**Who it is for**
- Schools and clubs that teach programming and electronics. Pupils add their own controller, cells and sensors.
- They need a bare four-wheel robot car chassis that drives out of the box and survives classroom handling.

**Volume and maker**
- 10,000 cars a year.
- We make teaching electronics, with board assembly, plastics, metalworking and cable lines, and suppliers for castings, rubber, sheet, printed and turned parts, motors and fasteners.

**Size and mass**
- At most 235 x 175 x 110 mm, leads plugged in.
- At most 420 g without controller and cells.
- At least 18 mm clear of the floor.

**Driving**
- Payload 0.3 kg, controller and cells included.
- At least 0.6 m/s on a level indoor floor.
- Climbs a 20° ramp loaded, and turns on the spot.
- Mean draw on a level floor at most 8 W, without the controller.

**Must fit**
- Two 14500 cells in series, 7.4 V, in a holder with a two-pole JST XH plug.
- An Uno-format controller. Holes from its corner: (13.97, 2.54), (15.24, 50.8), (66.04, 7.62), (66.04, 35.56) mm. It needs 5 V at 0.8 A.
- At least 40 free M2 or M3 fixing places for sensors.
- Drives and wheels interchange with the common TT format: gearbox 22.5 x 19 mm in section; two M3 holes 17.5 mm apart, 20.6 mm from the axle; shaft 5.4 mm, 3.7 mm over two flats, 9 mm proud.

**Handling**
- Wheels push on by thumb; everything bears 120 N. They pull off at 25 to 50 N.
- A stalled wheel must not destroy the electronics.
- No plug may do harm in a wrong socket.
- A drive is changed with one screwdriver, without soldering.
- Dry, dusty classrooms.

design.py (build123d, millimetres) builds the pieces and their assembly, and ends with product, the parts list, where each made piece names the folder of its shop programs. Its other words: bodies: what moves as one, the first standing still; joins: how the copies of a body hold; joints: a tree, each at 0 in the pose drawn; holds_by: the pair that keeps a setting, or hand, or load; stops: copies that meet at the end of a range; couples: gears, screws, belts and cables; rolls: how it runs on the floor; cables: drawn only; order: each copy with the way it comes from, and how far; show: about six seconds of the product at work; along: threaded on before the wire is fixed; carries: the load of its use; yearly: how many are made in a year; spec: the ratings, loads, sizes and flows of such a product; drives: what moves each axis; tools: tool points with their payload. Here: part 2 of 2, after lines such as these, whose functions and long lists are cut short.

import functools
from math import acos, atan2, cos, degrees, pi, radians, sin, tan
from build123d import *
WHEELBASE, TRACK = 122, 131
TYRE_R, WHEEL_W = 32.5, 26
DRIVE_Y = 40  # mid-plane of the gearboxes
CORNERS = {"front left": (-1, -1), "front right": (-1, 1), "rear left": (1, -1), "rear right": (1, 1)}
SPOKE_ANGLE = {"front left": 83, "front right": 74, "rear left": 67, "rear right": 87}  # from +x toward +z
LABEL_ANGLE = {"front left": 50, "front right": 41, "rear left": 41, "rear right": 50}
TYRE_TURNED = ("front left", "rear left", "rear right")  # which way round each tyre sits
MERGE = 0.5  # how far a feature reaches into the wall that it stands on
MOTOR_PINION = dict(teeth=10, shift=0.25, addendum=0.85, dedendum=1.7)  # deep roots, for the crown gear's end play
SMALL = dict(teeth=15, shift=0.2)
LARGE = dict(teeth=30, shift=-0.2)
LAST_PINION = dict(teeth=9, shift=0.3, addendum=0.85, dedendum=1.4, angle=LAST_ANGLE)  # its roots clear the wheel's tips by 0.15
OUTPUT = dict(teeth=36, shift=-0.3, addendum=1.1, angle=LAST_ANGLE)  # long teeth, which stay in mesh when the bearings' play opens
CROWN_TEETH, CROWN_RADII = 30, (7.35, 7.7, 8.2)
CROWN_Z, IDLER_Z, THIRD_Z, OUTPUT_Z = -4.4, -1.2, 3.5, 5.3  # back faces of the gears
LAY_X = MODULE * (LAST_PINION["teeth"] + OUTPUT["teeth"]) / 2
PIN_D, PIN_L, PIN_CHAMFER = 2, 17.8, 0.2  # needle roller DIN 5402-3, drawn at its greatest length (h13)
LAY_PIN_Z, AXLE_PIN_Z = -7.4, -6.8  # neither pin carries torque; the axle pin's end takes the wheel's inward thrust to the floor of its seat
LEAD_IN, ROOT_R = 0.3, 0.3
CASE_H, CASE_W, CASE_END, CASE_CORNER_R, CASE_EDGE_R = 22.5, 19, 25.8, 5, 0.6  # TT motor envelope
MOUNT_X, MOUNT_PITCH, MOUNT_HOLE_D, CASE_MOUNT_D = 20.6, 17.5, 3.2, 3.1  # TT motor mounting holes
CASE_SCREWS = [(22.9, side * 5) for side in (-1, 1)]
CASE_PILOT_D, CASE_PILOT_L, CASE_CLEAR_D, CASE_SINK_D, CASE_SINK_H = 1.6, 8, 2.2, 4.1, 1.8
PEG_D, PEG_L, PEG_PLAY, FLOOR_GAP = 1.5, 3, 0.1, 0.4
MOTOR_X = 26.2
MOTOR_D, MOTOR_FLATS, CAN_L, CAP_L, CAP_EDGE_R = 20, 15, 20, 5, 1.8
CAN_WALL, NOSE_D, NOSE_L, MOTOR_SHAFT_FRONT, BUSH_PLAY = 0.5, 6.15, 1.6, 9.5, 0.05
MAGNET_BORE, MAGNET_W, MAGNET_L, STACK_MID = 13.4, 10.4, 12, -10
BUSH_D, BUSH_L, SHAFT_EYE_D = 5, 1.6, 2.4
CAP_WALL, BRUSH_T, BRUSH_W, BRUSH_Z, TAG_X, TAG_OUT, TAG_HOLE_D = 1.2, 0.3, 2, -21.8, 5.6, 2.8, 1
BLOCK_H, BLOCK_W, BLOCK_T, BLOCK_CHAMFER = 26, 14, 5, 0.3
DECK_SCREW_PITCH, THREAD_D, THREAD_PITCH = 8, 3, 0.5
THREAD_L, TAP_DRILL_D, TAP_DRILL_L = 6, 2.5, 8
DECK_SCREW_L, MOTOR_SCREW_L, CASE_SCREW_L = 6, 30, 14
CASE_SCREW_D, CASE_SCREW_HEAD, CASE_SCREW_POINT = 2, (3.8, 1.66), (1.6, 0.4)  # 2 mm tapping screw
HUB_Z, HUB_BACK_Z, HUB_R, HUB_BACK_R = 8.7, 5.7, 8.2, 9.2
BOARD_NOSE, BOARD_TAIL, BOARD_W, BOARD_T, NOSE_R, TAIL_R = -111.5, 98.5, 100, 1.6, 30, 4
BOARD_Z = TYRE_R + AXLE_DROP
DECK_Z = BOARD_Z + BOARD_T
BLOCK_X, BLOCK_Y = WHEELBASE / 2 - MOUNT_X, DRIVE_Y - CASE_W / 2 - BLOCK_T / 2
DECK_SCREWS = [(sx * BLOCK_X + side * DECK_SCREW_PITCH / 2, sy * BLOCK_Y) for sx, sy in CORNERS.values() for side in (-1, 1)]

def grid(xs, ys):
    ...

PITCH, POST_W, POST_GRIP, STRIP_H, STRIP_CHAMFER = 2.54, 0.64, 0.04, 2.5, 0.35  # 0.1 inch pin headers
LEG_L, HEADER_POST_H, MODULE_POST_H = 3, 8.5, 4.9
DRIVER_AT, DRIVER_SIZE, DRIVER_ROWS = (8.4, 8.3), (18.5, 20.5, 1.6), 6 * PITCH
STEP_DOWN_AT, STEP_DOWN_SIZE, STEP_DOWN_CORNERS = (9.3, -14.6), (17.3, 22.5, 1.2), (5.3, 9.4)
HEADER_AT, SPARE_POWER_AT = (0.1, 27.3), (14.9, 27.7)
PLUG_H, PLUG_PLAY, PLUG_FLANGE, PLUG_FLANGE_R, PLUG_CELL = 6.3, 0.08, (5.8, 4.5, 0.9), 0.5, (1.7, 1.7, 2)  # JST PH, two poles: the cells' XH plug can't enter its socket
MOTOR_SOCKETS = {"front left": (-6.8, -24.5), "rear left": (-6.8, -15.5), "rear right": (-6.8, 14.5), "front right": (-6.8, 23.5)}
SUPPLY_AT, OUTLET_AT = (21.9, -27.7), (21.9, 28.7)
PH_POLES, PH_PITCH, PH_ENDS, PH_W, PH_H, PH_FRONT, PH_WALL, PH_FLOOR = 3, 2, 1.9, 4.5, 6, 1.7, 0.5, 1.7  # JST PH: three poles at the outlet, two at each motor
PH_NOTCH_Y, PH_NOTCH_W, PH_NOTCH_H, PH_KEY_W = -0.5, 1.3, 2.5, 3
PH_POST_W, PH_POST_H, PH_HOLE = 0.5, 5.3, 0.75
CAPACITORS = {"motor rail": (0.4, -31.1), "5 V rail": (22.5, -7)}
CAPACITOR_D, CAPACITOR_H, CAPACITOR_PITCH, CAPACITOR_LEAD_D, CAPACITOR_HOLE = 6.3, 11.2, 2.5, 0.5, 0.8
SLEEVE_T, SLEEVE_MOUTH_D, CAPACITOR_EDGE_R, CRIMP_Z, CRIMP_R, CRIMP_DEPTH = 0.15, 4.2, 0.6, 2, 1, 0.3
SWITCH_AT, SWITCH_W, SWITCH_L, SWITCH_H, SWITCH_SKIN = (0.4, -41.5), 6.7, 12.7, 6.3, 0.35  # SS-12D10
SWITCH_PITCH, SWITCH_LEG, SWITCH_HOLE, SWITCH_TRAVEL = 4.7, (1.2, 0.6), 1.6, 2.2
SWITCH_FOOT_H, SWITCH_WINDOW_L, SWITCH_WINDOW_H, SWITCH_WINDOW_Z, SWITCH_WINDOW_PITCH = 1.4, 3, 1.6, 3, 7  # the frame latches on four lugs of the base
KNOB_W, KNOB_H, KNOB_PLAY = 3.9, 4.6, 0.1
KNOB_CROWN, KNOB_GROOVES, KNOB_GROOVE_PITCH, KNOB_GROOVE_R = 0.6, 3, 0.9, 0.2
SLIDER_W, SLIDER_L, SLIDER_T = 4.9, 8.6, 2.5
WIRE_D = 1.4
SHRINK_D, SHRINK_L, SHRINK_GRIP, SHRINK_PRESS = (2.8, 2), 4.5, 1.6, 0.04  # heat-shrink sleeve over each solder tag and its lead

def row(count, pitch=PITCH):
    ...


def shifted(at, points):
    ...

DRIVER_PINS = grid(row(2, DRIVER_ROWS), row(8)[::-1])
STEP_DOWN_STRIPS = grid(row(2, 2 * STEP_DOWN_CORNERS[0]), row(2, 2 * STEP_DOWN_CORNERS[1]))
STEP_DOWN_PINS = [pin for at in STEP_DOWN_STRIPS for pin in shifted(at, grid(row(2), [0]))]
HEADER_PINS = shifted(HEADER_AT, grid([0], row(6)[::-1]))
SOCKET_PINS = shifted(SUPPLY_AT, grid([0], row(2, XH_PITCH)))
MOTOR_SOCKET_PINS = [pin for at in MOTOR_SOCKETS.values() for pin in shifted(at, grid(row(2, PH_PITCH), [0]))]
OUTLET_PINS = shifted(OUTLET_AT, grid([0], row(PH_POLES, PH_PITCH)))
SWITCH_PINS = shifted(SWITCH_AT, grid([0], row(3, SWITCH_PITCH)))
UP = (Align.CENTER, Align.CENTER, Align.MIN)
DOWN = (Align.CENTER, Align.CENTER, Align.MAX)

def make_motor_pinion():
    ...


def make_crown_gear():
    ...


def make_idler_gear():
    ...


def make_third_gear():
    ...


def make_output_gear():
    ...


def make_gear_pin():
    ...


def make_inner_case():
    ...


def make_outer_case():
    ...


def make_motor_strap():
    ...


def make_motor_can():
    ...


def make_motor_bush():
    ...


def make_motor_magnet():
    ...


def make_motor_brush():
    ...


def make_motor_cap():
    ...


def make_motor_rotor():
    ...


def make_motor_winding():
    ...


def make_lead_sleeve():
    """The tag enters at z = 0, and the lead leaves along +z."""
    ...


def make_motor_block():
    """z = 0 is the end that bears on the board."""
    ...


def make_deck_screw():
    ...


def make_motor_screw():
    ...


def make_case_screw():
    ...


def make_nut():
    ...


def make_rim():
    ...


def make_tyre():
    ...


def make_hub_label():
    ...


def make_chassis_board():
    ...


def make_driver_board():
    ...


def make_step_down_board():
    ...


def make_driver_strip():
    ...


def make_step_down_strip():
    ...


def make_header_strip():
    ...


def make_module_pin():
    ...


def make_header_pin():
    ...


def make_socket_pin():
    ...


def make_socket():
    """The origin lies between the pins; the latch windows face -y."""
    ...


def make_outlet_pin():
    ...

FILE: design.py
def ph_socket(poles):
    """The origin lies amid the pins; the slot for the plug's key faces -y."""
    length, middle = poles * PH_PITCH + PH_ENDS, PH_W / 2 - PH_FRONT
    with BuildPart() as socket:
        with Locations((0, middle)):
            Box(length, PH_W, PH_H, align=UP)
        with Locations((0, middle, PH_FLOOR)):
            Box(length - 2 * PH_WALL, PH_W - 2 * PH_WALL, PH_H, align=UP, mode=Mode.SUBTRACT)
        with Locations((0, PH_NOTCH_Y + PH_NOTCH_W / 2, PH_H)):
            Box(length, PH_NOTCH_W, PH_NOTCH_H, align=DOWN, mode=Mode.SUBTRACT)
        with Locations((0, -PH_FRONT, PH_FLOOR)):
            Box(PH_KEY_W, 2 * PH_WALL, PH_H, align=UP, mode=Mode.SUBTRACT)
        with Locations(*grid(row(poles, PH_PITCH), [0])):
            Box(PH_POST_W, PH_POST_W, PH_H, mode=Mode.SUBTRACT)
    return socket.part


def make_outlet_socket():
    return ph_socket(PH_POLES)


def make_motor_socket():
    return ph_socket(2)


def make_plug():
    """z = 0 rests on the socket's floor."""
    length, middle, inset = 2 * PH_PITCH + PH_ENDS, PH_W / 2 - PH_FRONT, 2 * (PH_WALL + PLUG_PLAY)
    with BuildPart() as plug:
        with Locations((0, middle)):
            Box(length - inset, PH_W - inset, PLUG_H, align=UP)
        chamfer(plug.edges().group_by(Axis.Z)[0], LEAD_IN)
        with BuildSketch(Plane.XY.offset(PLUG_H)):
            with Locations((0, middle)):
                RectangleRounded(*PLUG_FLANGE[:2], PLUG_FLANGE_R)
        extrude(amount=-PLUG_FLANGE[2])
        with Locations((0, PLUG_PLAY - PH_FRONT, MERGE)):
            Box(PH_KEY_W - 2 * PLUG_PLAY, PH_WALL + MERGE, PLUG_H - 2 * MERGE, align=(Align.CENTER, Align.MIN, Align.MIN))
        for x in row(2, PH_PITCH):
            with Locations((x, 0)):
                Box(PH_POST_W - POST_GRIP, PH_POST_W - POST_GRIP, PH_POST_H - PH_FLOOR + FLOOR_GAP, align=UP, mode=Mode.SUBTRACT)
            with Locations((x, 0, PLUG_H)):
                Box(*PLUG_CELL, align=DOWN, mode=Mode.SUBTRACT)
    return plug.part


def capacitor_outline(inset):
    radius, top = CAPACITOR_D / 2 - inset, CAPACITOR_H - inset
    with BuildSketch(Plane.XZ, mode=Mode.PRIVATE) as outline:
        Rectangle(radius, top, align=(Align.MIN, Align.MIN))
        fillet(outline.vertices().group_by(Axis.Y)[-1].sort_by(Axis.X)[-1], CAPACITOR_EDGE_R - inset)
        with Locations((CAPACITOR_D / 2 + CRIMP_R - CRIMP_DEPTH, CRIMP_Z)):
            Circle(CRIMP_R + inset, mode=Mode.SUBTRACT)
    return outline.sketch


def make_capacitor():
    with BuildPart() as can:
        revolve(capacitor_outline(SLEEVE_T), Axis.Z)
        with Locations(*grid(row(2, CAPACITOR_PITCH), [0])):
            Cylinder(CAPACITOR_LEAD_D / 2, LEG_L, align=DOWN)
    return can.part


def make_capacitor_sleeve():
    with BuildPart() as sleeve:
        revolve(capacitor_outline(0), Axis.Z)
        revolve(capacitor_outline(SLEEVE_T), Axis.Z, mode=Mode.SUBTRACT)
        Hole(SLEEVE_MOUTH_D / 2)
    return sleeve.part


def switch_seat():
    """The foot and the lugs of the base, which the frame leaves free."""
    with BuildPart(mode=Mode.PRIVATE) as seat:
        Box(SWITCH_W, SWITCH_L, SWITCH_FOOT_H, align=UP)
        with Locations(*[(0, y, SWITCH_WINDOW_Z) for y in row(2, SWITCH_WINDOW_PITCH)]):
            Box(SWITCH_W, SWITCH_WINDOW_L, SWITCH_WINDOW_H)
    return seat.part


def make_switch_frame():
    with BuildPart() as frame:
        Box(SWITCH_W, SWITCH_L, SWITCH_H, align=UP)
        fillet(frame.edges().filter_by(Axis.Y).group_by(Axis.Z)[-1], SWITCH_SKIN)
        Box(SWITCH_W - 2 * SWITCH_SKIN, SWITCH_L, SWITCH_H - SWITCH_SKIN, align=UP, mode=Mode.SUBTRACT)
        Box(KNOB_W + 2 * KNOB_PLAY, KNOB_W + SWITCH_TRAVEL, SWITCH_H, align=UP, mode=Mode.SUBTRACT)
        add(switch_seat(), mode=Mode.SUBTRACT)
    return frame.part


def make_switch_base():
    top = SWITCH_H - SWITCH_SKIN
    with BuildPart() as base:
        Box(SWITCH_W - 2 * SWITCH_SKIN, SWITCH_L, top, align=UP)
        add(switch_seat())
        with Locations((0, 0, top)):
            Box(SLIDER_W + KNOB_PLAY, SLIDER_L + SWITCH_TRAVEL + 2 * KNOB_PLAY, SLIDER_T + KNOB_PLAY, align=DOWN, mode=Mode.SUBTRACT)
        with Locations(*grid([0], row(3, SWITCH_PITCH))):
            Box(*SWITCH_LEG, top - SLIDER_T - KNOB_PLAY, align=UP, mode=Mode.SUBTRACT)
    return base.part


def make_switch_leg():
    with BuildPart() as leg:
        with Locations((0, 0, -LEG_L)):
            Box(*SWITCH_LEG, LEG_L + SWITCH_H - SWITCH_SKIN - SLIDER_T - KNOB_PLAY, align=UP)
    return leg.part


def make_switch_slider():
    foot, top, half = SWITCH_H - SWITCH_SKIN - KNOB_PLAY / 2, SWITCH_H + KNOB_H, KNOB_W / 2
    with BuildPart() as slider:
        with Locations((0, 0, foot)):
            Box(SLIDER_W, SLIDER_L, SLIDER_T, align=DOWN)
        with BuildSketch(Plane.YZ):
            with BuildLine():
                Polyline((-half, top - KNOB_CROWN), (-half, foot), (half, foot), (half, top - KNOB_CROWN))
                ThreePointArc((half, top - KNOB_CROWN), (0, top), (-half, top - KNOB_CROWN))
            make_face()
            with Locations(*[(y, top - KNOB_CROWN * (y / half) ** 2) for y in row(KNOB_GROOVES, KNOB_GROOVE_PITCH)]):
                Circle(KNOB_GROOVE_R, mode=Mode.SUBTRACT)
        extrude(amount=half, both=True)
    return slider.part


# ---------------------------------------------------------------- places
def gearbox(corner):
    """On the axle, in the gearbox's mid-plane: x toward the motor, z outboard."""
    sx, sy = CORNERS[corner]
    return Plane((sx * WHEELBASE / 2, sy * DRIVE_Y, TYRE_R), (-sx, 0, 0), (0, sy, 0)).location


def motor(corner):
    return gearbox(corner) * Plane((MOTOR_X, 0, 0), (0, 1, 0), (-1, 0, 0)).location


def tag(corner, pole):
    """Where the sleeve begins on a solder tag of the motor; z runs along the tag."""
    return motor(corner) * Location((-pole * (TAG_X + BRUSH_T / 2), MOTOR_FLATS / 2 + TAG_OUT - SHRINK_GRIP, BRUSH_Z), (-90, 0, 0))


def about_axle(corner, angle):
    """An angle from +x toward +z, as a turn in the gearbox's frame."""
    sx, sy = CORNERS[corner]
    return degrees(atan2(sx * sy * sin(radians(angle)), -sx * cos(radians(angle))))


def meshed(angle, gear, mate, toward):
    """The turn of a gear that lies in the direction `toward` and meshes with one turned by `angle`."""
    return toward + 180 + (180 - (angle - toward) * gear["teeth"]) / mate["teeth"]


def train(corner):
    """The turn of each body of a gear train."""
    output = about_axle(corner, SPOKE_ANGLE[corner])
    third = meshed(output, OUTPUT, LAST_PINION, 0)
    idler = meshed(third, LARGE, SMALL, 180)
    crown = meshed(idler, LARGE, SMALL, 0)
    return dict(output=output, third=third, idler=idler, crown=crown, rotor=90 + (180 - crown * CROWN_TEETH) / MOTOR_PINION["teeth"])


def geared(corner, body, x, z):
    return gearbox(corner) * Location((x, 0, z), (0, 0, train(corner)[body] % 360))


def rotor(corner):
    return motor(corner) * Rot(0, 0, train(corner)["rotor"] % 360)


def wheel(corner):
    return geared(corner, "output", 0, TRACK / 2 - DRIVE_Y)


def on_deck(at, turn=0, lift=0):
    return Location((*at, DECK_Z + lift), (0, 0, turn))


if __name__ == "__main__":
    inner_case, outer_case, strap, block = make_inner_case(), make_outer_case(), make_motor_strap(), make_motor_block()
    pinion, crown, idler, third, output, gear_pin = make_motor_pinion(), make_crown_gear(), make_idler_gear(), make_third_gear(), make_output_gear(), make_gear_pin()
    can, magnet, cap, brush, armature, winding = make_motor_can(), make_motor_magnet(), make_motor_cap(), make_motor_brush(), make_motor_rotor(), make_motor_winding()
    bush, lead_sleeve, rim, tyre, label = make_motor_bush(), make_lead_sleeve(), make_rim(), make_tyre(), make_hub_label()
    deck_screw, motor_screw, case_screw, nut = make_deck_screw(), make_motor_screw(), make_case_screw(), make_nut()
    driver_strip, step_down_strip, module_pin, header_pin = make_driver_strip(), make_step_down_strip(), make_module_pin(), make_header_pin()
    socket, socket_pin, plug, capacitor, sleeve, switch_leg = make_socket(), make_socket_pin(), make_plug(), make_capacitor(), make_capacitor_sleeve(), make_switch_leg()
    motor_socket, outlet_pin = make_motor_socket(), make_outlet_pin()
    flip = Rot(180, 0, 0)
    assembly = Compound(children=[
        Location((0, 0, BOARD_Z)) * make_chassis_board(),  # Chassis board-1
        on_deck(DRIVER_AT, lift=STRIP_H) * make_driver_board(),  # Driver board-1
        on_deck(STEP_DOWN_AT, lift=STRIP_H) * make_step_down_board(),  # Step-down board-1
        *[on_deck(at, 90) * driver_strip for at in shifted(DRIVER_AT, grid(row(2, DRIVER_ROWS), [0]))],  # Driver strip
        *[on_deck(at) * module_pin for at in shifted(DRIVER_AT, DRIVER_PINS)],  # Driver pin
        *[on_deck(at) * step_down_strip for at in shifted(STEP_DOWN_AT, STEP_DOWN_STRIPS)],  # Step-down strip
        *[on_deck(at) * module_pin for at in shifted(STEP_DOWN_AT, STEP_DOWN_PINS)],  # Step-down pin
        on_deck(HEADER_AT, 90) * make_header_strip(),  # Signal header-1
        *[on_deck(at) * header_pin for at in HEADER_PINS],  # Header pin
        on_deck(SUPPLY_AT, -90) * socket,  # Socket-1
        *[on_deck(at) * socket_pin for at in SOCKET_PINS],  # Socket pin
        *[on_deck(at) * motor_socket for at in MOTOR_SOCKETS.values()],  # Motor socket
        *[on_deck(at) * outlet_pin for at in MOTOR_SOCKET_PINS],  # Motor socket pin
        on_deck(OUTLET_AT, -90) * make_outlet_socket(),  # Outlet socket-1
        *[on_deck(at) * outlet_pin for at in OUTLET_PINS],  # Outlet pin
        *[on_deck(at, lift=PH_FLOOR) * plug for at in MOTOR_SOCKETS.values()],  # Motor plug
        *[on_deck(at) * capacitor for at in CAPACITORS.values()],  # Capacitor
        *[on_deck(at) * sleeve for at in CAPACITORS.values()],  # Capacitor sleeve
        on_deck(SWITCH_AT) * make_switch_frame(),  # Switch frame-1
        on_deck(SWITCH_AT) * make_switch_base(),  # Switch base-1
        *[on_deck(at) * switch_leg for at in SWITCH_PINS],  # Switch leg
        on_deck(SWITCH_AT) * Pos(0, SWITCH_TRAVEL / 2, 0) * make_switch_slider(),  # Switch slider-1
        *[Location((sx * BLOCK_X, sy * BLOCK_Y, BOARD_Z)) * block for sx, sy in CORNERS.values()],  # Motor block
        *[on_deck(at, 25 * k) * deck_screw for k, at in enumerate(DECK_SCREWS)],  # Deck screw
        *[gearbox(c) * Pos(MOUNT_X, y, CASE_W / 2) * motor_screw for c in CORNERS for y in row(2, MOUNT_PITCH)],  # Motor screw
        *[gearbox(c) * Pos(MOUNT_X, y, -CASE_W / 2 - BLOCK_T) * flip * nut for c in CORNERS for y in row(2, MOUNT_PITCH)],  # Motor nut
        *[gearbox(c) * flip * inner_case for c in CORNERS],  # Inner case
        *[gearbox(c) * outer_case for c in CORNERS],  # Outer case
        *[gearbox(c) * flip * Pos(*at, CASE_W / 2 - CASE_SINK_H) * case_screw for c in CORNERS for at in CASE_SCREWS],  # Case screw
        *[gearbox(c) * Pos(LAY_X, 0, LAY_PIN_Z) * gear_pin for c in CORNERS],  # Lay pin
        *[gearbox(c) * Pos(0, 0, AXLE_PIN_Z) * gear_pin for c in CORNERS],  # Axle pin
        *[geared(c, "crown", LAY_X, CROWN_Z) * crown for c in CORNERS],  # Crown gear
        *[geared(c, "idler", 0, IDLER_Z) * idler for c in CORNERS],  # Idler gear
        *[geared(c, "third", LAY_X, THIRD_Z) * third for c in CORNERS],  # Third gear
        *[geared(c, "output", 0, OUTPUT_Z) * output for c in CORNERS],  # Output gear
        *[rotor(c) * Pos(0, 0, MOTOR_SHAFT_FRONT) * flip * pinion for c in CORNERS],  # Motor pinion
        *[motor(c) * can for c in CORNERS],  # Motor can
        *[motor(c) * Location((0, 0, STACK_MID), (0, 0, turn)) * magnet for c in CORNERS for turn in (0, 180)],  # Motor magnet
        *[motor(c) * Pos(0, 0, -CAN_L) * cap for c in CORNERS],  # Motor end cap
        *[motor(c) * Pos(0, 0, z) * bush for c in CORNERS for z in (-CAN_WALL, CAP_WALL - CAN_L - CAP_L - BUSH_L)],  # Motor bush
        *[motor(c) * Location((0, 0, BRUSH_Z), (0, turn, 0)) * brush for c in CORNERS for turn in (0, 180)],  # Motor brush
        *[rotor(c) * armature for c in CORNERS],  # Motor rotor
        *[rotor(c) * Pos(0, 0, STACK_MID) * winding for c in CORNERS],  # Motor winding
        *[gearbox(c) * strap for c in CORNERS],  # Motor strap
        *[tag(c, pole) * lead_sleeve for c in CORNERS for pole in (-1, 1)],  # Lead sleeve
        *[wheel(c) * rim for c in CORNERS],  # Rim
        *[wheel(c) * Rot(180 * (c in TYRE_TURNED), 0, 0) * tyre for c in CORNERS],  # Tyre
        *[gearbox(c) * Location((0, 0, TRACK / 2 - DRIVE_Y + HUB_Z), (0, 0, about_axle(c, LABEL_ANGLE[c]))) * label for c in CORNERS],  # Hub label
    ])


# ---------------------------------------------------------------- product
def point(place, x=0, y=0, z=0):
    return [round(v, 3) for v in (place * Pos(x, y, z)).position]


def way(place, z=1):
    return [round(v, 3) for v in (place * Pos(0, 0, z)).position - place.position]


def copies(name, count, first=1):
    return [f"{name}-{n}" for n in range(first, first + count)]


def pair(name, n):
    return copies(name, 2, 2 * n - 1)


def put(names, direction, travel):
    return {"put": [names] if isinstance(names, str) else names, "from": direction, "travel": travel}


def made(folder, material, finish, **more):
    return {"folder": folder, "material": material, "finish": finish, **more}


def bought(name, finish, grams, **more):
    return {"bought": name, "finish": finish, "grams": grams, **more}


NUMBERED = list(enumerate(CORNERS, 1))
ABOVE, BELOW = [0, 0, 1], [0, 0, -1]
# The 10 ohm winding lets two motors share one 1.2 A bridge. At 6 V it takes 0.08 A free and 0.6 A stalled: 5.2 mN m/A x 0.52 A x 48 x 0.62 of gear efficiency make 0.08 N m at the wheel
MOTOR = "brushed DC motor size 130, 6 V 0.6 A stalled, 9600 rpm, with knurled shaft and suppression varistor"
GEAR_PIN = f"needle roller DIN 5402-3 {PIN_D} x {PIN_L}, length h13, hardened and ground"
SWITCH, SOCKET, CAPACITOR = "slide switch SS-12D10 30 V 3 A", "socket JST XH B2B-XH-A 3 A", "electrolytic capacitor 220 uF 25 V 6.3 x 11"
OUTLET, MOTOR_SOCKET = "socket JST PH B3B-PH-K 2 A", "socket JST PH B2B-PH-K 2 A"
DRIVER_STRIP, STEP_DOWN_STRIP, HEADER = "pin strip 1 x 8, 2.54 mm, short", "pin strip 1 x 2, 2.54 mm, short", "pin header 1 x 6, 2.54 mm"
RATIO = {"third": -OUTPUT["teeth"] / LAST_PINION["teeth"], "idler": -LARGE["teeth"] / SMALL["teeth"], "crown": -LARGE["teeth"] / SMALL["teeth"], "rotor": -CROWN_TEETH / MOTOR_PINION["teeth"]}
BLOCK_THREADS = [{"male": False, "d": THREAD_D, "pitch": THREAD_PITCH, "from": [x, 0, 0], "to": [x, 0, -THREAD_L]} for x in row(2, DECK_SCREW_PITCH)]

# Each lead, 150 long: its colour, the pole of the plug and the tag of the motor (-1 or 1), and its way from the motor to the plug. The left motors' pairs
# rise through the left cable hole and the right motors' through the right one. All four are wired pole to tag alike, whatever the colours
LEADS = {
    "front left": [
        ("red", -1, [(-12.4, -13.3, 30.5), (-1.5, -6, 36.8), (-7.7, -1.5, 49.5), (-8.7, 3, 56.1), (-7.4, 7, 61.8), (-6.7, 8.3, 70.2), (-6.6, 5.4, 79.1),
                     (-7.2, 0.7, 86.7), (-8.5, -6.6, 91), (-9.9, -15.4, 90.4), (-10.2, -22.8, 85.1), (-9.5, -25.7, 76.7), (-8.3, -24.9, 67.9)]),
        ("black", 1, [(-11.2, -17, 29.2), (-6.9, -11.2, 37.7), (-5.7, -6.6, 47.1), (-6.9, 1.6, 53.8), (-5.7, 7.8, 61.5), (-4.9, 9.6, 71.1), (-5.6, 6.9, 80.7),
                      (-7.7, 1.5, 88.8), (-10.2, -7.2, 92.9), (-11.9, -16.8, 92.6), (-12.1, -25, 87), (-10.1, -28, 77.9), (-7.5, -26.7, 68.4)])],
    "front right": [
        ("red", -1, [(-8.8, 16.1, 27), (-0.3, 12.2, 36.5), (-7.2, 8.4, 46.3), (-14.5, 4.5, 51.6), (-20.4, 0.1, 56.7), (-24.5, -3.3, 65.1), (-26.9, -5.4, 74.2),
                     (-27.2, -5.3, 82.9), (-24.4, -1.6, 89.8), (-18.5, 5.6, 89.4), (-14.3, 12.6, 83.8), (-10.8, 18.3, 76.4), (-8.6, 22.6, 68.3)]),
        ("black", 1, [(-11.2, 14.8, 33.8), (-5.6, 7.7, 39.2), (-11.3, 4.8, 48.4), (-19.7, 1.1, 51.9), (-24, -1.2, 59.6), (-27.2, -3.6, 68.6), (-28.9, -5.4, 77.8),
                      (-27.9, -4.2, 87.6), (-22.8, 1.8, 92.6), (-16.2, 8.4, 91.1), (-11.4, 14.7, 85.3), (-8.2, 19.6, 77.5), (-6.1, 23.1, 68.6)])],
    "rear left": [
        ("black", -1, [(9.6, -15.5, 28.7), (5.4, -6.2, 30.5), (-2.7, -4.4, 37.3), (-8.4, -3.5, 45.6), (-13.5, -3.1, 51.6), (-19.3, -5.5, 57.4), (-26.4, -3.5, 62.9),
                       (-33.4, 4, 65.2), (-39.6, 5.7, 74.4), (-34.1, -1.8, 79.9), (-24.5, -4.4, 74.1), (-19.5, -5.5, 70.8), (-9.5, -15.2, 64.4)]),
        ("red", 1, [(8.2, -17.5, 37.3), (-1.2, -16, 29.2), (-12.6, -12, 26.7), (-13.9, -6.6, 37.9), (-11.1, -6, 48.3), (-11.3, -0.5, 57.3), (-11.7, 4.1, 66.1),
                    (-10.7, 4.4, 75), (-9.7, 2.1, 83.3), (-8.4, -4.4, 88.2), (-8.8, -11.9, 84.7), (-9.5, -15.6, 76.6), (-7.9, -16, 67.6)])],
    "rear right": [
        ("red", -1, [(8.9, 17.1, 40.1), (0.9, 10.5, 39.9), (-6.2, 7, 46.9), (-13.6, 3.4, 52.4), (-19.1, -1.6, 59.3), (-22.5, -5.3, 67.9), (-24.1, -6.9, 77.6),
                     (-23.5, -6.3, 87.5), (-19.8, -0.9, 94.8), (-14.3, 7.6, 94), (-9.5, 14.4, 88.5), (-7.7, 15.9, 79), (-7.9, 15.2, 69)]),
        ("black", 1, [(8.5, 18, 29.9), (2.1, 11.9, 35.4), (-3.7, 7, 42.5), (-10.3, 3.6, 49.2), (-17.8, -0.1, 54.8), (-22.6, -3.8, 62.9), (-25.1, -5.7, 72.6),
                      (-25.5, -5.2, 82.5), (-22.4, -1.9, 91.3), (-16.5, 5.8, 92.8), (-10, 12, 88.3), (-6.4, 14.2, 79.4), (-5.6, 14.4, 69.3)])],
}


def lead(corner, colour, pole, route):
    """From the eye of a solder tag and through its sleeve, up through the board and down into the plug."""
    sleeve = [point(tag(corner, pole), z=z) for z in (SHRINK_GRIP - TAG_HOLE_D, SHRINK_L)]
    cell = [point(on_deck(MOTOR_SOCKETS[corner]), pole * PH_PITCH / 2, 0, PH_FLOOR + PLUG_H + up) for up in (2, -1)]
    points = [Vector(*p) for p in (*sleeve, *route, *cell)]
    steps = [b - a for a, b in zip(points, points[1:])]
    bends = [a.normalized() * b.length + b.normalized() * a.length for a, b in zip(steps[1:-2], steps[2:-1])]
    ways = [steps[0], steps[0], *bends, steps[-1], steps[-1]]
    return {"d": WIRE_D, "finish": {"red": "#d01824 plastic", "black": "black plastic"}[colour],
            "through": [["frame", list(p), [round(v, 3) for v in w.normalized()]] for p, w in zip(points, ways)]}

def drive_steps(n, corner):
    outboard, inboard, rear = way(gearbox(corner)), way(gearbox(corner), -1), way(motor(corner), -1)
    return [
        {"group": f"motor {n}", "steps": [
            {"put": [f"Motor can-{n}", *pair("Motor magnet", n), f"Motor end cap-{n}", *pair("Motor bush", n), *pair("Motor brush", n),
                     f"Motor rotor-{n}", f"Motor winding-{n}"]},
            put(f"Motor pinion-{n}", way(motor(corner)), 10), put(pair("Lead sleeve", n), inboard, 8)]},
        {"group": f"output {n}", "steps": [{"put": [f"Output gear-{n}"]}, put(f"Axle pin-{n}", inboard, 10)]},
        {"group": f"drive {n}", "steps": [  # built in the outer half, each gear onto a standing pin; pins, teeth and bearings get silicone grease
            {"put": [f"Outer case-{n}"]}, put(f"@output {n}", inboard, 25),
            *[put(f"{name}-{n}", inboard, 25) for name in ("Lay pin", "Third gear", "Idler gear", "Crown gear", "Inner case")], put(pair("Case screw", n), inboard, 20),
            put(f"@motor {n}", rear, 25), put(f"Motor strap-{n}", rear, 30),  # its legs are spread past the tags and stretched over the lugs
            put(f"Motor block-{n}", inboard, 10), put(pair("Motor screw", n), outboard, 35), put(pair("Motor nut", n), inboard, 10)]},
        put(f"@drive {n}", BELOW, 30), put(pair("Deck screw", n), ABOVE, 15)]


def wheel_steps(n, corner):
    outboard = way(gearbox(corner))
    return [{"group": f"wheel {n}", "steps": [{"put": [f"Rim-{n}"]}, put(f"Tyre-{n}", outboard, 30), put(f"Hub label-{n}", outboard, 10)]},
            put(f"@wheel {n}", outboard, 20)]


product = {
    "name": "Four-wheel robot car chassis",
    "yearly": 10000,
    "pieces": {
        "Chassis board": made("chassis_board", "FR4", "#1c5c90 plastic"),
        "Driver board": made("driver_board", "FR4", "#e03a28 plastic"),
        "Step-down board": made("step_down_board", "FR4", "#2c8a4c plastic"),
        "Motor block": made("motor_block", "aluminium 6063-T6", "aluminium", threads=BLOCK_THREADS),
        "Inner case": made("inner_case", "ABS", "#f2cf10 plastic"),
        "Outer case": made("outer_case", "ABS", "#f2cf10 plastic"),
        "Motor pinion": made("motor_pinion", "acetal (POM)", "#f1ead2 plastic"),
        "Crown gear": made("crown_gear", "PA6", "#f1ead2 plastic"),
        "Idler gear": made("idler_gear", "acetal (POM)", "white plastic"),
        "Third gear": made("third_gear", "PA6", "#f1ead2 plastic"),
        "Output gear": made("output_gear", "acetal (POM)", "white plastic"),
        "Motor strap": made("motor_strap", "TPU", "clear", flexible=True),
        "Rim": made("rim", "ABS", "#f8f5ea plastic"),
        "Tyre": made("tyre", "rubber NR", "#333336 rubber"),
        "Hub label": made("hub_label", "PET", "#d9dae4 plastic"),
        "Deck screw": {"bought": f"ISO7045 M3x{DECK_SCREW_L}", "finish": "chrome"},  # with a locking patch on the thread
        "Motor screw": {"bought": f"ISO7045 M3x{MOTOR_SCREW_L}"},
        "Motor nut": {"bought": "ISO10511 M3"},
        "Case screw": {"bought": f"TAPPING {CASE_SCREW_D}x{CASE_SCREW_L}"},
        "Lay pin": bought(GEAR_PIN, "steel", 0.44, material="bearing steel 100Cr6"),
        "Axle pin": bought(GEAR_PIN, "steel", 0.44, material="bearing steel 100Cr6"),
        "Motor can": bought(MOTOR, "zinc steel", 5.6, material="steel DC01"),
        "Motor magnet": bought(MOTOR, "#3a3a3c plastic", 1.8, material="ferrite"),
        "Motor end cap": bought(MOTOR, "black plastic", 0.8, material="PA6"),
        "Motor bush": bought(MOTOR, "brass", 0.18, material="sintered bronze"),
        "Motor brush": bought(MOTOR, "copper", 0.07, material="phosphor bronze"),
        "Motor rotor": bought(MOTOR, "steel", 5.2, material="steel"),
        "Motor winding": bought(MOTOR, "copper", 2, material="copper"),
        "Lead sleeve": bought("heat-shrink sleeve 3.2 mm, 2:1", "black plastic", 0.02),
        "Driver strip": bought(DRIVER_STRIP, "#c8a818 plastic", 0.15),
        "Driver pin": bought(DRIVER_STRIP, "steel", 0.03, material="brass C260"),
        "Step-down strip": bought(STEP_DOWN_STRIP, "black plastic", 0.04),
        "Step-down pin": bought(STEP_DOWN_STRIP, "steel", 0.03, material="brass C260"),
        "Signal header": bought(HEADER, "#c8a818 plastic", 0.12),
        "Header pin": bought(HEADER, "brass", 0.04, material="brass C260"),
        "Socket": bought(SOCKET, "white plastic", 0.17),
        "Socket pin": bought(SOCKET, "steel", 0.03, material="brass C260"),
        "Motor socket": bought(MOTOR_SOCKET, "white plastic", 0.09),
        "Motor socket pin": bought(MOTOR_SOCKET, "steel", 0.02, material="brass C260"),
        "Outlet socket": bought(OUTLET, "white plastic", 0.11),
        "Outlet pin": bought(OUTLET, "steel", 0.02, material="brass C260"),
        "Motor plug": bought("plug JST PH PHR-2 2 A with crimp contacts", "white plastic", 0.15, material="PA6"),
        "Capacitor": bought(CAPACITOR, "aluminium", 0.55),
        "Capacitor sleeve": bought(CAPACITOR, "black plastic", 0.05),
        "Switch frame": bought(SWITCH, "steel", 0.6),
        "Switch base": bought(SWITCH, "black plastic", 0.45),
        "Switch leg": bought(SWITCH, "steel", 0.04, material="brass C260"),
        "Switch slider": bought(SWITCH, "black plastic", 0.25),
    },
    "bodies": {
        "frame": ["Chassis board-1"],
        "switch": ["Switch slider-1"],
        **{f"{c} wheel": [f"{name}-{n}" for name in ("Output gear", "Axle pin", "Rim", "Tyre", "Hub label")] for n, c in NUMBERED},
        **{f"{c} {body}": [f"{body.capitalize()} gear-{n}"] for n, c in NUMBERED for body in ("third", "idler", "crown")},
        **{f"{c} rotor": [f"Motor {name}-{n}" for name in ("rotor", "winding", "pinion")] for n, c in NUMBERED},
    },
    "joins": [
        *[[pin, "Chassis board-1", "solder"] for pin in (*copies("Driver pin", 16), *copies("Step-down pin", 8), *copies("Header pin", 6),
                                                        *copies("Socket pin", 2), *copies("Motor socket pin", 8), *copies("Outlet pin", PH_POLES), *copies("Capacitor", 2), *copies("Switch leg", 3))],
        *[[pin, "Driver board-1", "solder"] for pin in copies("Driver pin", 16)],
        *[[pin, "Step-down board-1", "solder"] for pin in copies("Step-down pin", 8)],
        *[[pin, "Signal header-1", "press"] for pin in copies("Header pin", 6)],
        *[[f"Lead sleeve-{n}", f"Motor brush-{n}", "press"] for n in range(1, 9)],  # shrunk on by heat
        *[[f"Motor plug-{n}", pin, "press"] for n, _ in NUMBERED for pin in pair("Motor socket pin", n)],  # the plug's contacts grip the pins
        *[[f"Tyre-{n}", f"Rim-{n}", "snap"] for n, _ in NUMBERED],  # stretched over the flanges; it drives by the friction of its beads
        *[[f"{a}-{n}", f"{b}-{n}", how] for n, _ in NUMBERED for a, b, how in (
            ("Motor pinion", "Motor rotor", "press"), ("Axle pin", "Output gear", "press"), ("Rim", "Output gear", "press"),
            ("Inner case", "Outer case", "press"), ("Hub label", "Rim", "glue"), ("Motor strap", "Inner case", "snap"), ("Motor strap", "Outer case", "snap"))],
    ],
    "joints": [
        *[{"name": f"{c} {body}", "type": "hinge", "on": "frame", "moves": f"{c} {body}", "at": point(gearbox(c), x), "axis": [0, 1, 0]}
          for c in CORNERS for body, x in (("wheel", 0), ("third", LAY_X), ("idler", 0), ("crown", LAY_X))],
        *[{"name": f"{c} rotor", "type": "hinge", "on": "frame", "moves": f"{c} rotor", "at": point(motor(c)), "axis": way(motor(c))} for c in CORNERS],
        {"name": "switch", "type": "slide", "on": "frame", "moves": "switch", "at": point(on_deck(SWITCH_AT), z=SWITCH_H), "axis": [0, -1, 0],
         "range": [0, SWITCH_TRAVEL], "holds_by": ["Switch slider-1", "Switch base-1"]},
    ],
    "stops": [{"joint": "switch", "at": end, "between": ["Switch slider-1", "Switch frame-1"]} for end in (0, SWITCH_TRAVEL)],
    "couples": [
        {"follows": f"{c} {body}", "drive": f"{c} {driver}", "ratio": RATIO[body] * (CORNERS[c][1] if body == "rotor" else 1), "between": [f"{gear}-{n}", f"{mate}-{n}"]}
        for n, c in NUMBERED for body, driver, gear, mate in (("third", "wheel", "Third gear", "Output gear"), ("idler", "third", "Idler gear", "Third gear"),
                                                            ("crown", "idler", "Crown gear", "Idler gear"), ("rotor", "crown", "Motor pinion", "Crown gear"))],
    "drives": [{"joint": f"{c} wheel", "by": [f"Motor can-{n}", f"Motor rotor-{n}"], "rated": 0.03, "peak": 0.08, "speed": 1200, "brake": False} for n, c in NUMBERED],  # at 6 V
    "tools": [{"on": "Chassis board-1", "at": [0, 0, DECK_Z], "payload_kg": 0.3}],
    "carries": [{"on": ["Chassis board-1"], "newtons": 3}],
    "rolls": {"along": [-1, 0, 0], "wheels": [[f"{c} wheel", f"Tyre-{n}"] for n, c in NUMBERED]},
    # Motor rail: 7.4 V from the owner's two protected 14500 cells at the supply socket (3 A), through a resettable fuse (holds 2 A) and the slide
    # switch (3 A), which stops the car. The motors take 1.1 A at their rated torque, 1.6 A in a loaded turn on the spot and 2.4 A all stalled; the
    # controller keeps them at 6 V by their duty. Each has a resettable fuse that holds 0.3 A and opens by 0.6 A, so no channel keeps over 1.2 A at any duty.
    # 5 V rail: 1 A from the step-down board, for the driver's logic, the outlet socket (2 A, middle pole unconnected) and the spare pads. It is fed from the motor rail through a
    # diode, so a controller on USB can't run the motors past the switch.
    # Right motors: driver channel A (bears 1.2 A; 0.56 A rated, 1.2 A stalled), Motor socket-3 and Motor socket-4, a red and a black 26 AWG lead each.
    # Left motors: driver channel B (the same), Motor socket-1 and Motor socket-2, a red and a black 26 AWG lead each.
    # The owner's controller drives PWMA, AIN2, AIN1, BIN1, BIN2 and PWMB at the signal header. There is no brake, encoder or sensor.
    "cables": [lead(c, *wire) for c in CORNERS for wire in LEADS[c]],
    "order": [
        {"put": ["Chassis board-1"]},
        *[put([f"Driver strip-{n}", *copies("Driver pin", 8, 8 * n - 7)], ABOVE, 10) for n in (1, 2)],
        *[put([f"Step-down strip-{n}", *pair("Step-down pin", n)], ABOVE, 10) for n in range(1, 5)],
        put(["Driver board-1", "Step-down board-1"], ABOVE, 10),
        put(["Signal header-1", *copies("Header pin", 6)], ABOVE, 10),
        put(["Socket-1", *pair("Socket pin", 1)], ABOVE, 10),
        *[put([f"Motor socket-{n}", *pair("Motor socket pin", n)], ABOVE, 10) for n, _ in NUMBERED],
        put(["Outlet socket-1", *copies("Outlet pin", PH_POLES)], ABOVE, 10),
        put(["Switch frame-1", "Switch base-1", "Switch slider-1", *copies("Switch leg", 3)], ABOVE, 10),
        *[put([f"Capacitor-{n}", f"Capacitor sleeve-{n}"], ABOVE, 15) for n in (1, 2)],
        *[step for n, c in NUMBERED for step in drive_steps(n, c)],
        *[step for n, c in NUMBERED for step in wheel_steps(n, c)],
        put(copies("Motor plug", 4), ABOVE, 15),  # each hangs on its motor's leads and first comes up through its side's cable hole
    ],
    "show": [
        {"move": {"switch": SWITCH_TRAVEL}, "seconds": 0.6},
        {"move": {"roll": 250}, "seconds": 2.2},
        {"move": {"roll": -100}, "seconds": 2.4},
        {"move": {"roll": 0}, "seconds": 1},
    ],
    "spec": {"size": [BOARD_TAIL - BOARD_NOSE, TRACK + WHEEL_W, 2 * TYRE_R], "volts": 7.4, "watts": 8,  # the height is that of the tyres; the mean draw on a level floor
             "loads": [{"on": "Rim-1", "newtons": 120, "way": way(gearbox("front left"), -1), "at": point(wheel("front left"), z=HUB_Z)},  # a thumb presses the wheel home
                       {"on": "Rim-1", "newtons": 45, "way": way(gearbox("front left")), "at": point(wheel("front left"), z=HUB_Z)}],  # it is pulled off
             "grams": 370},
}
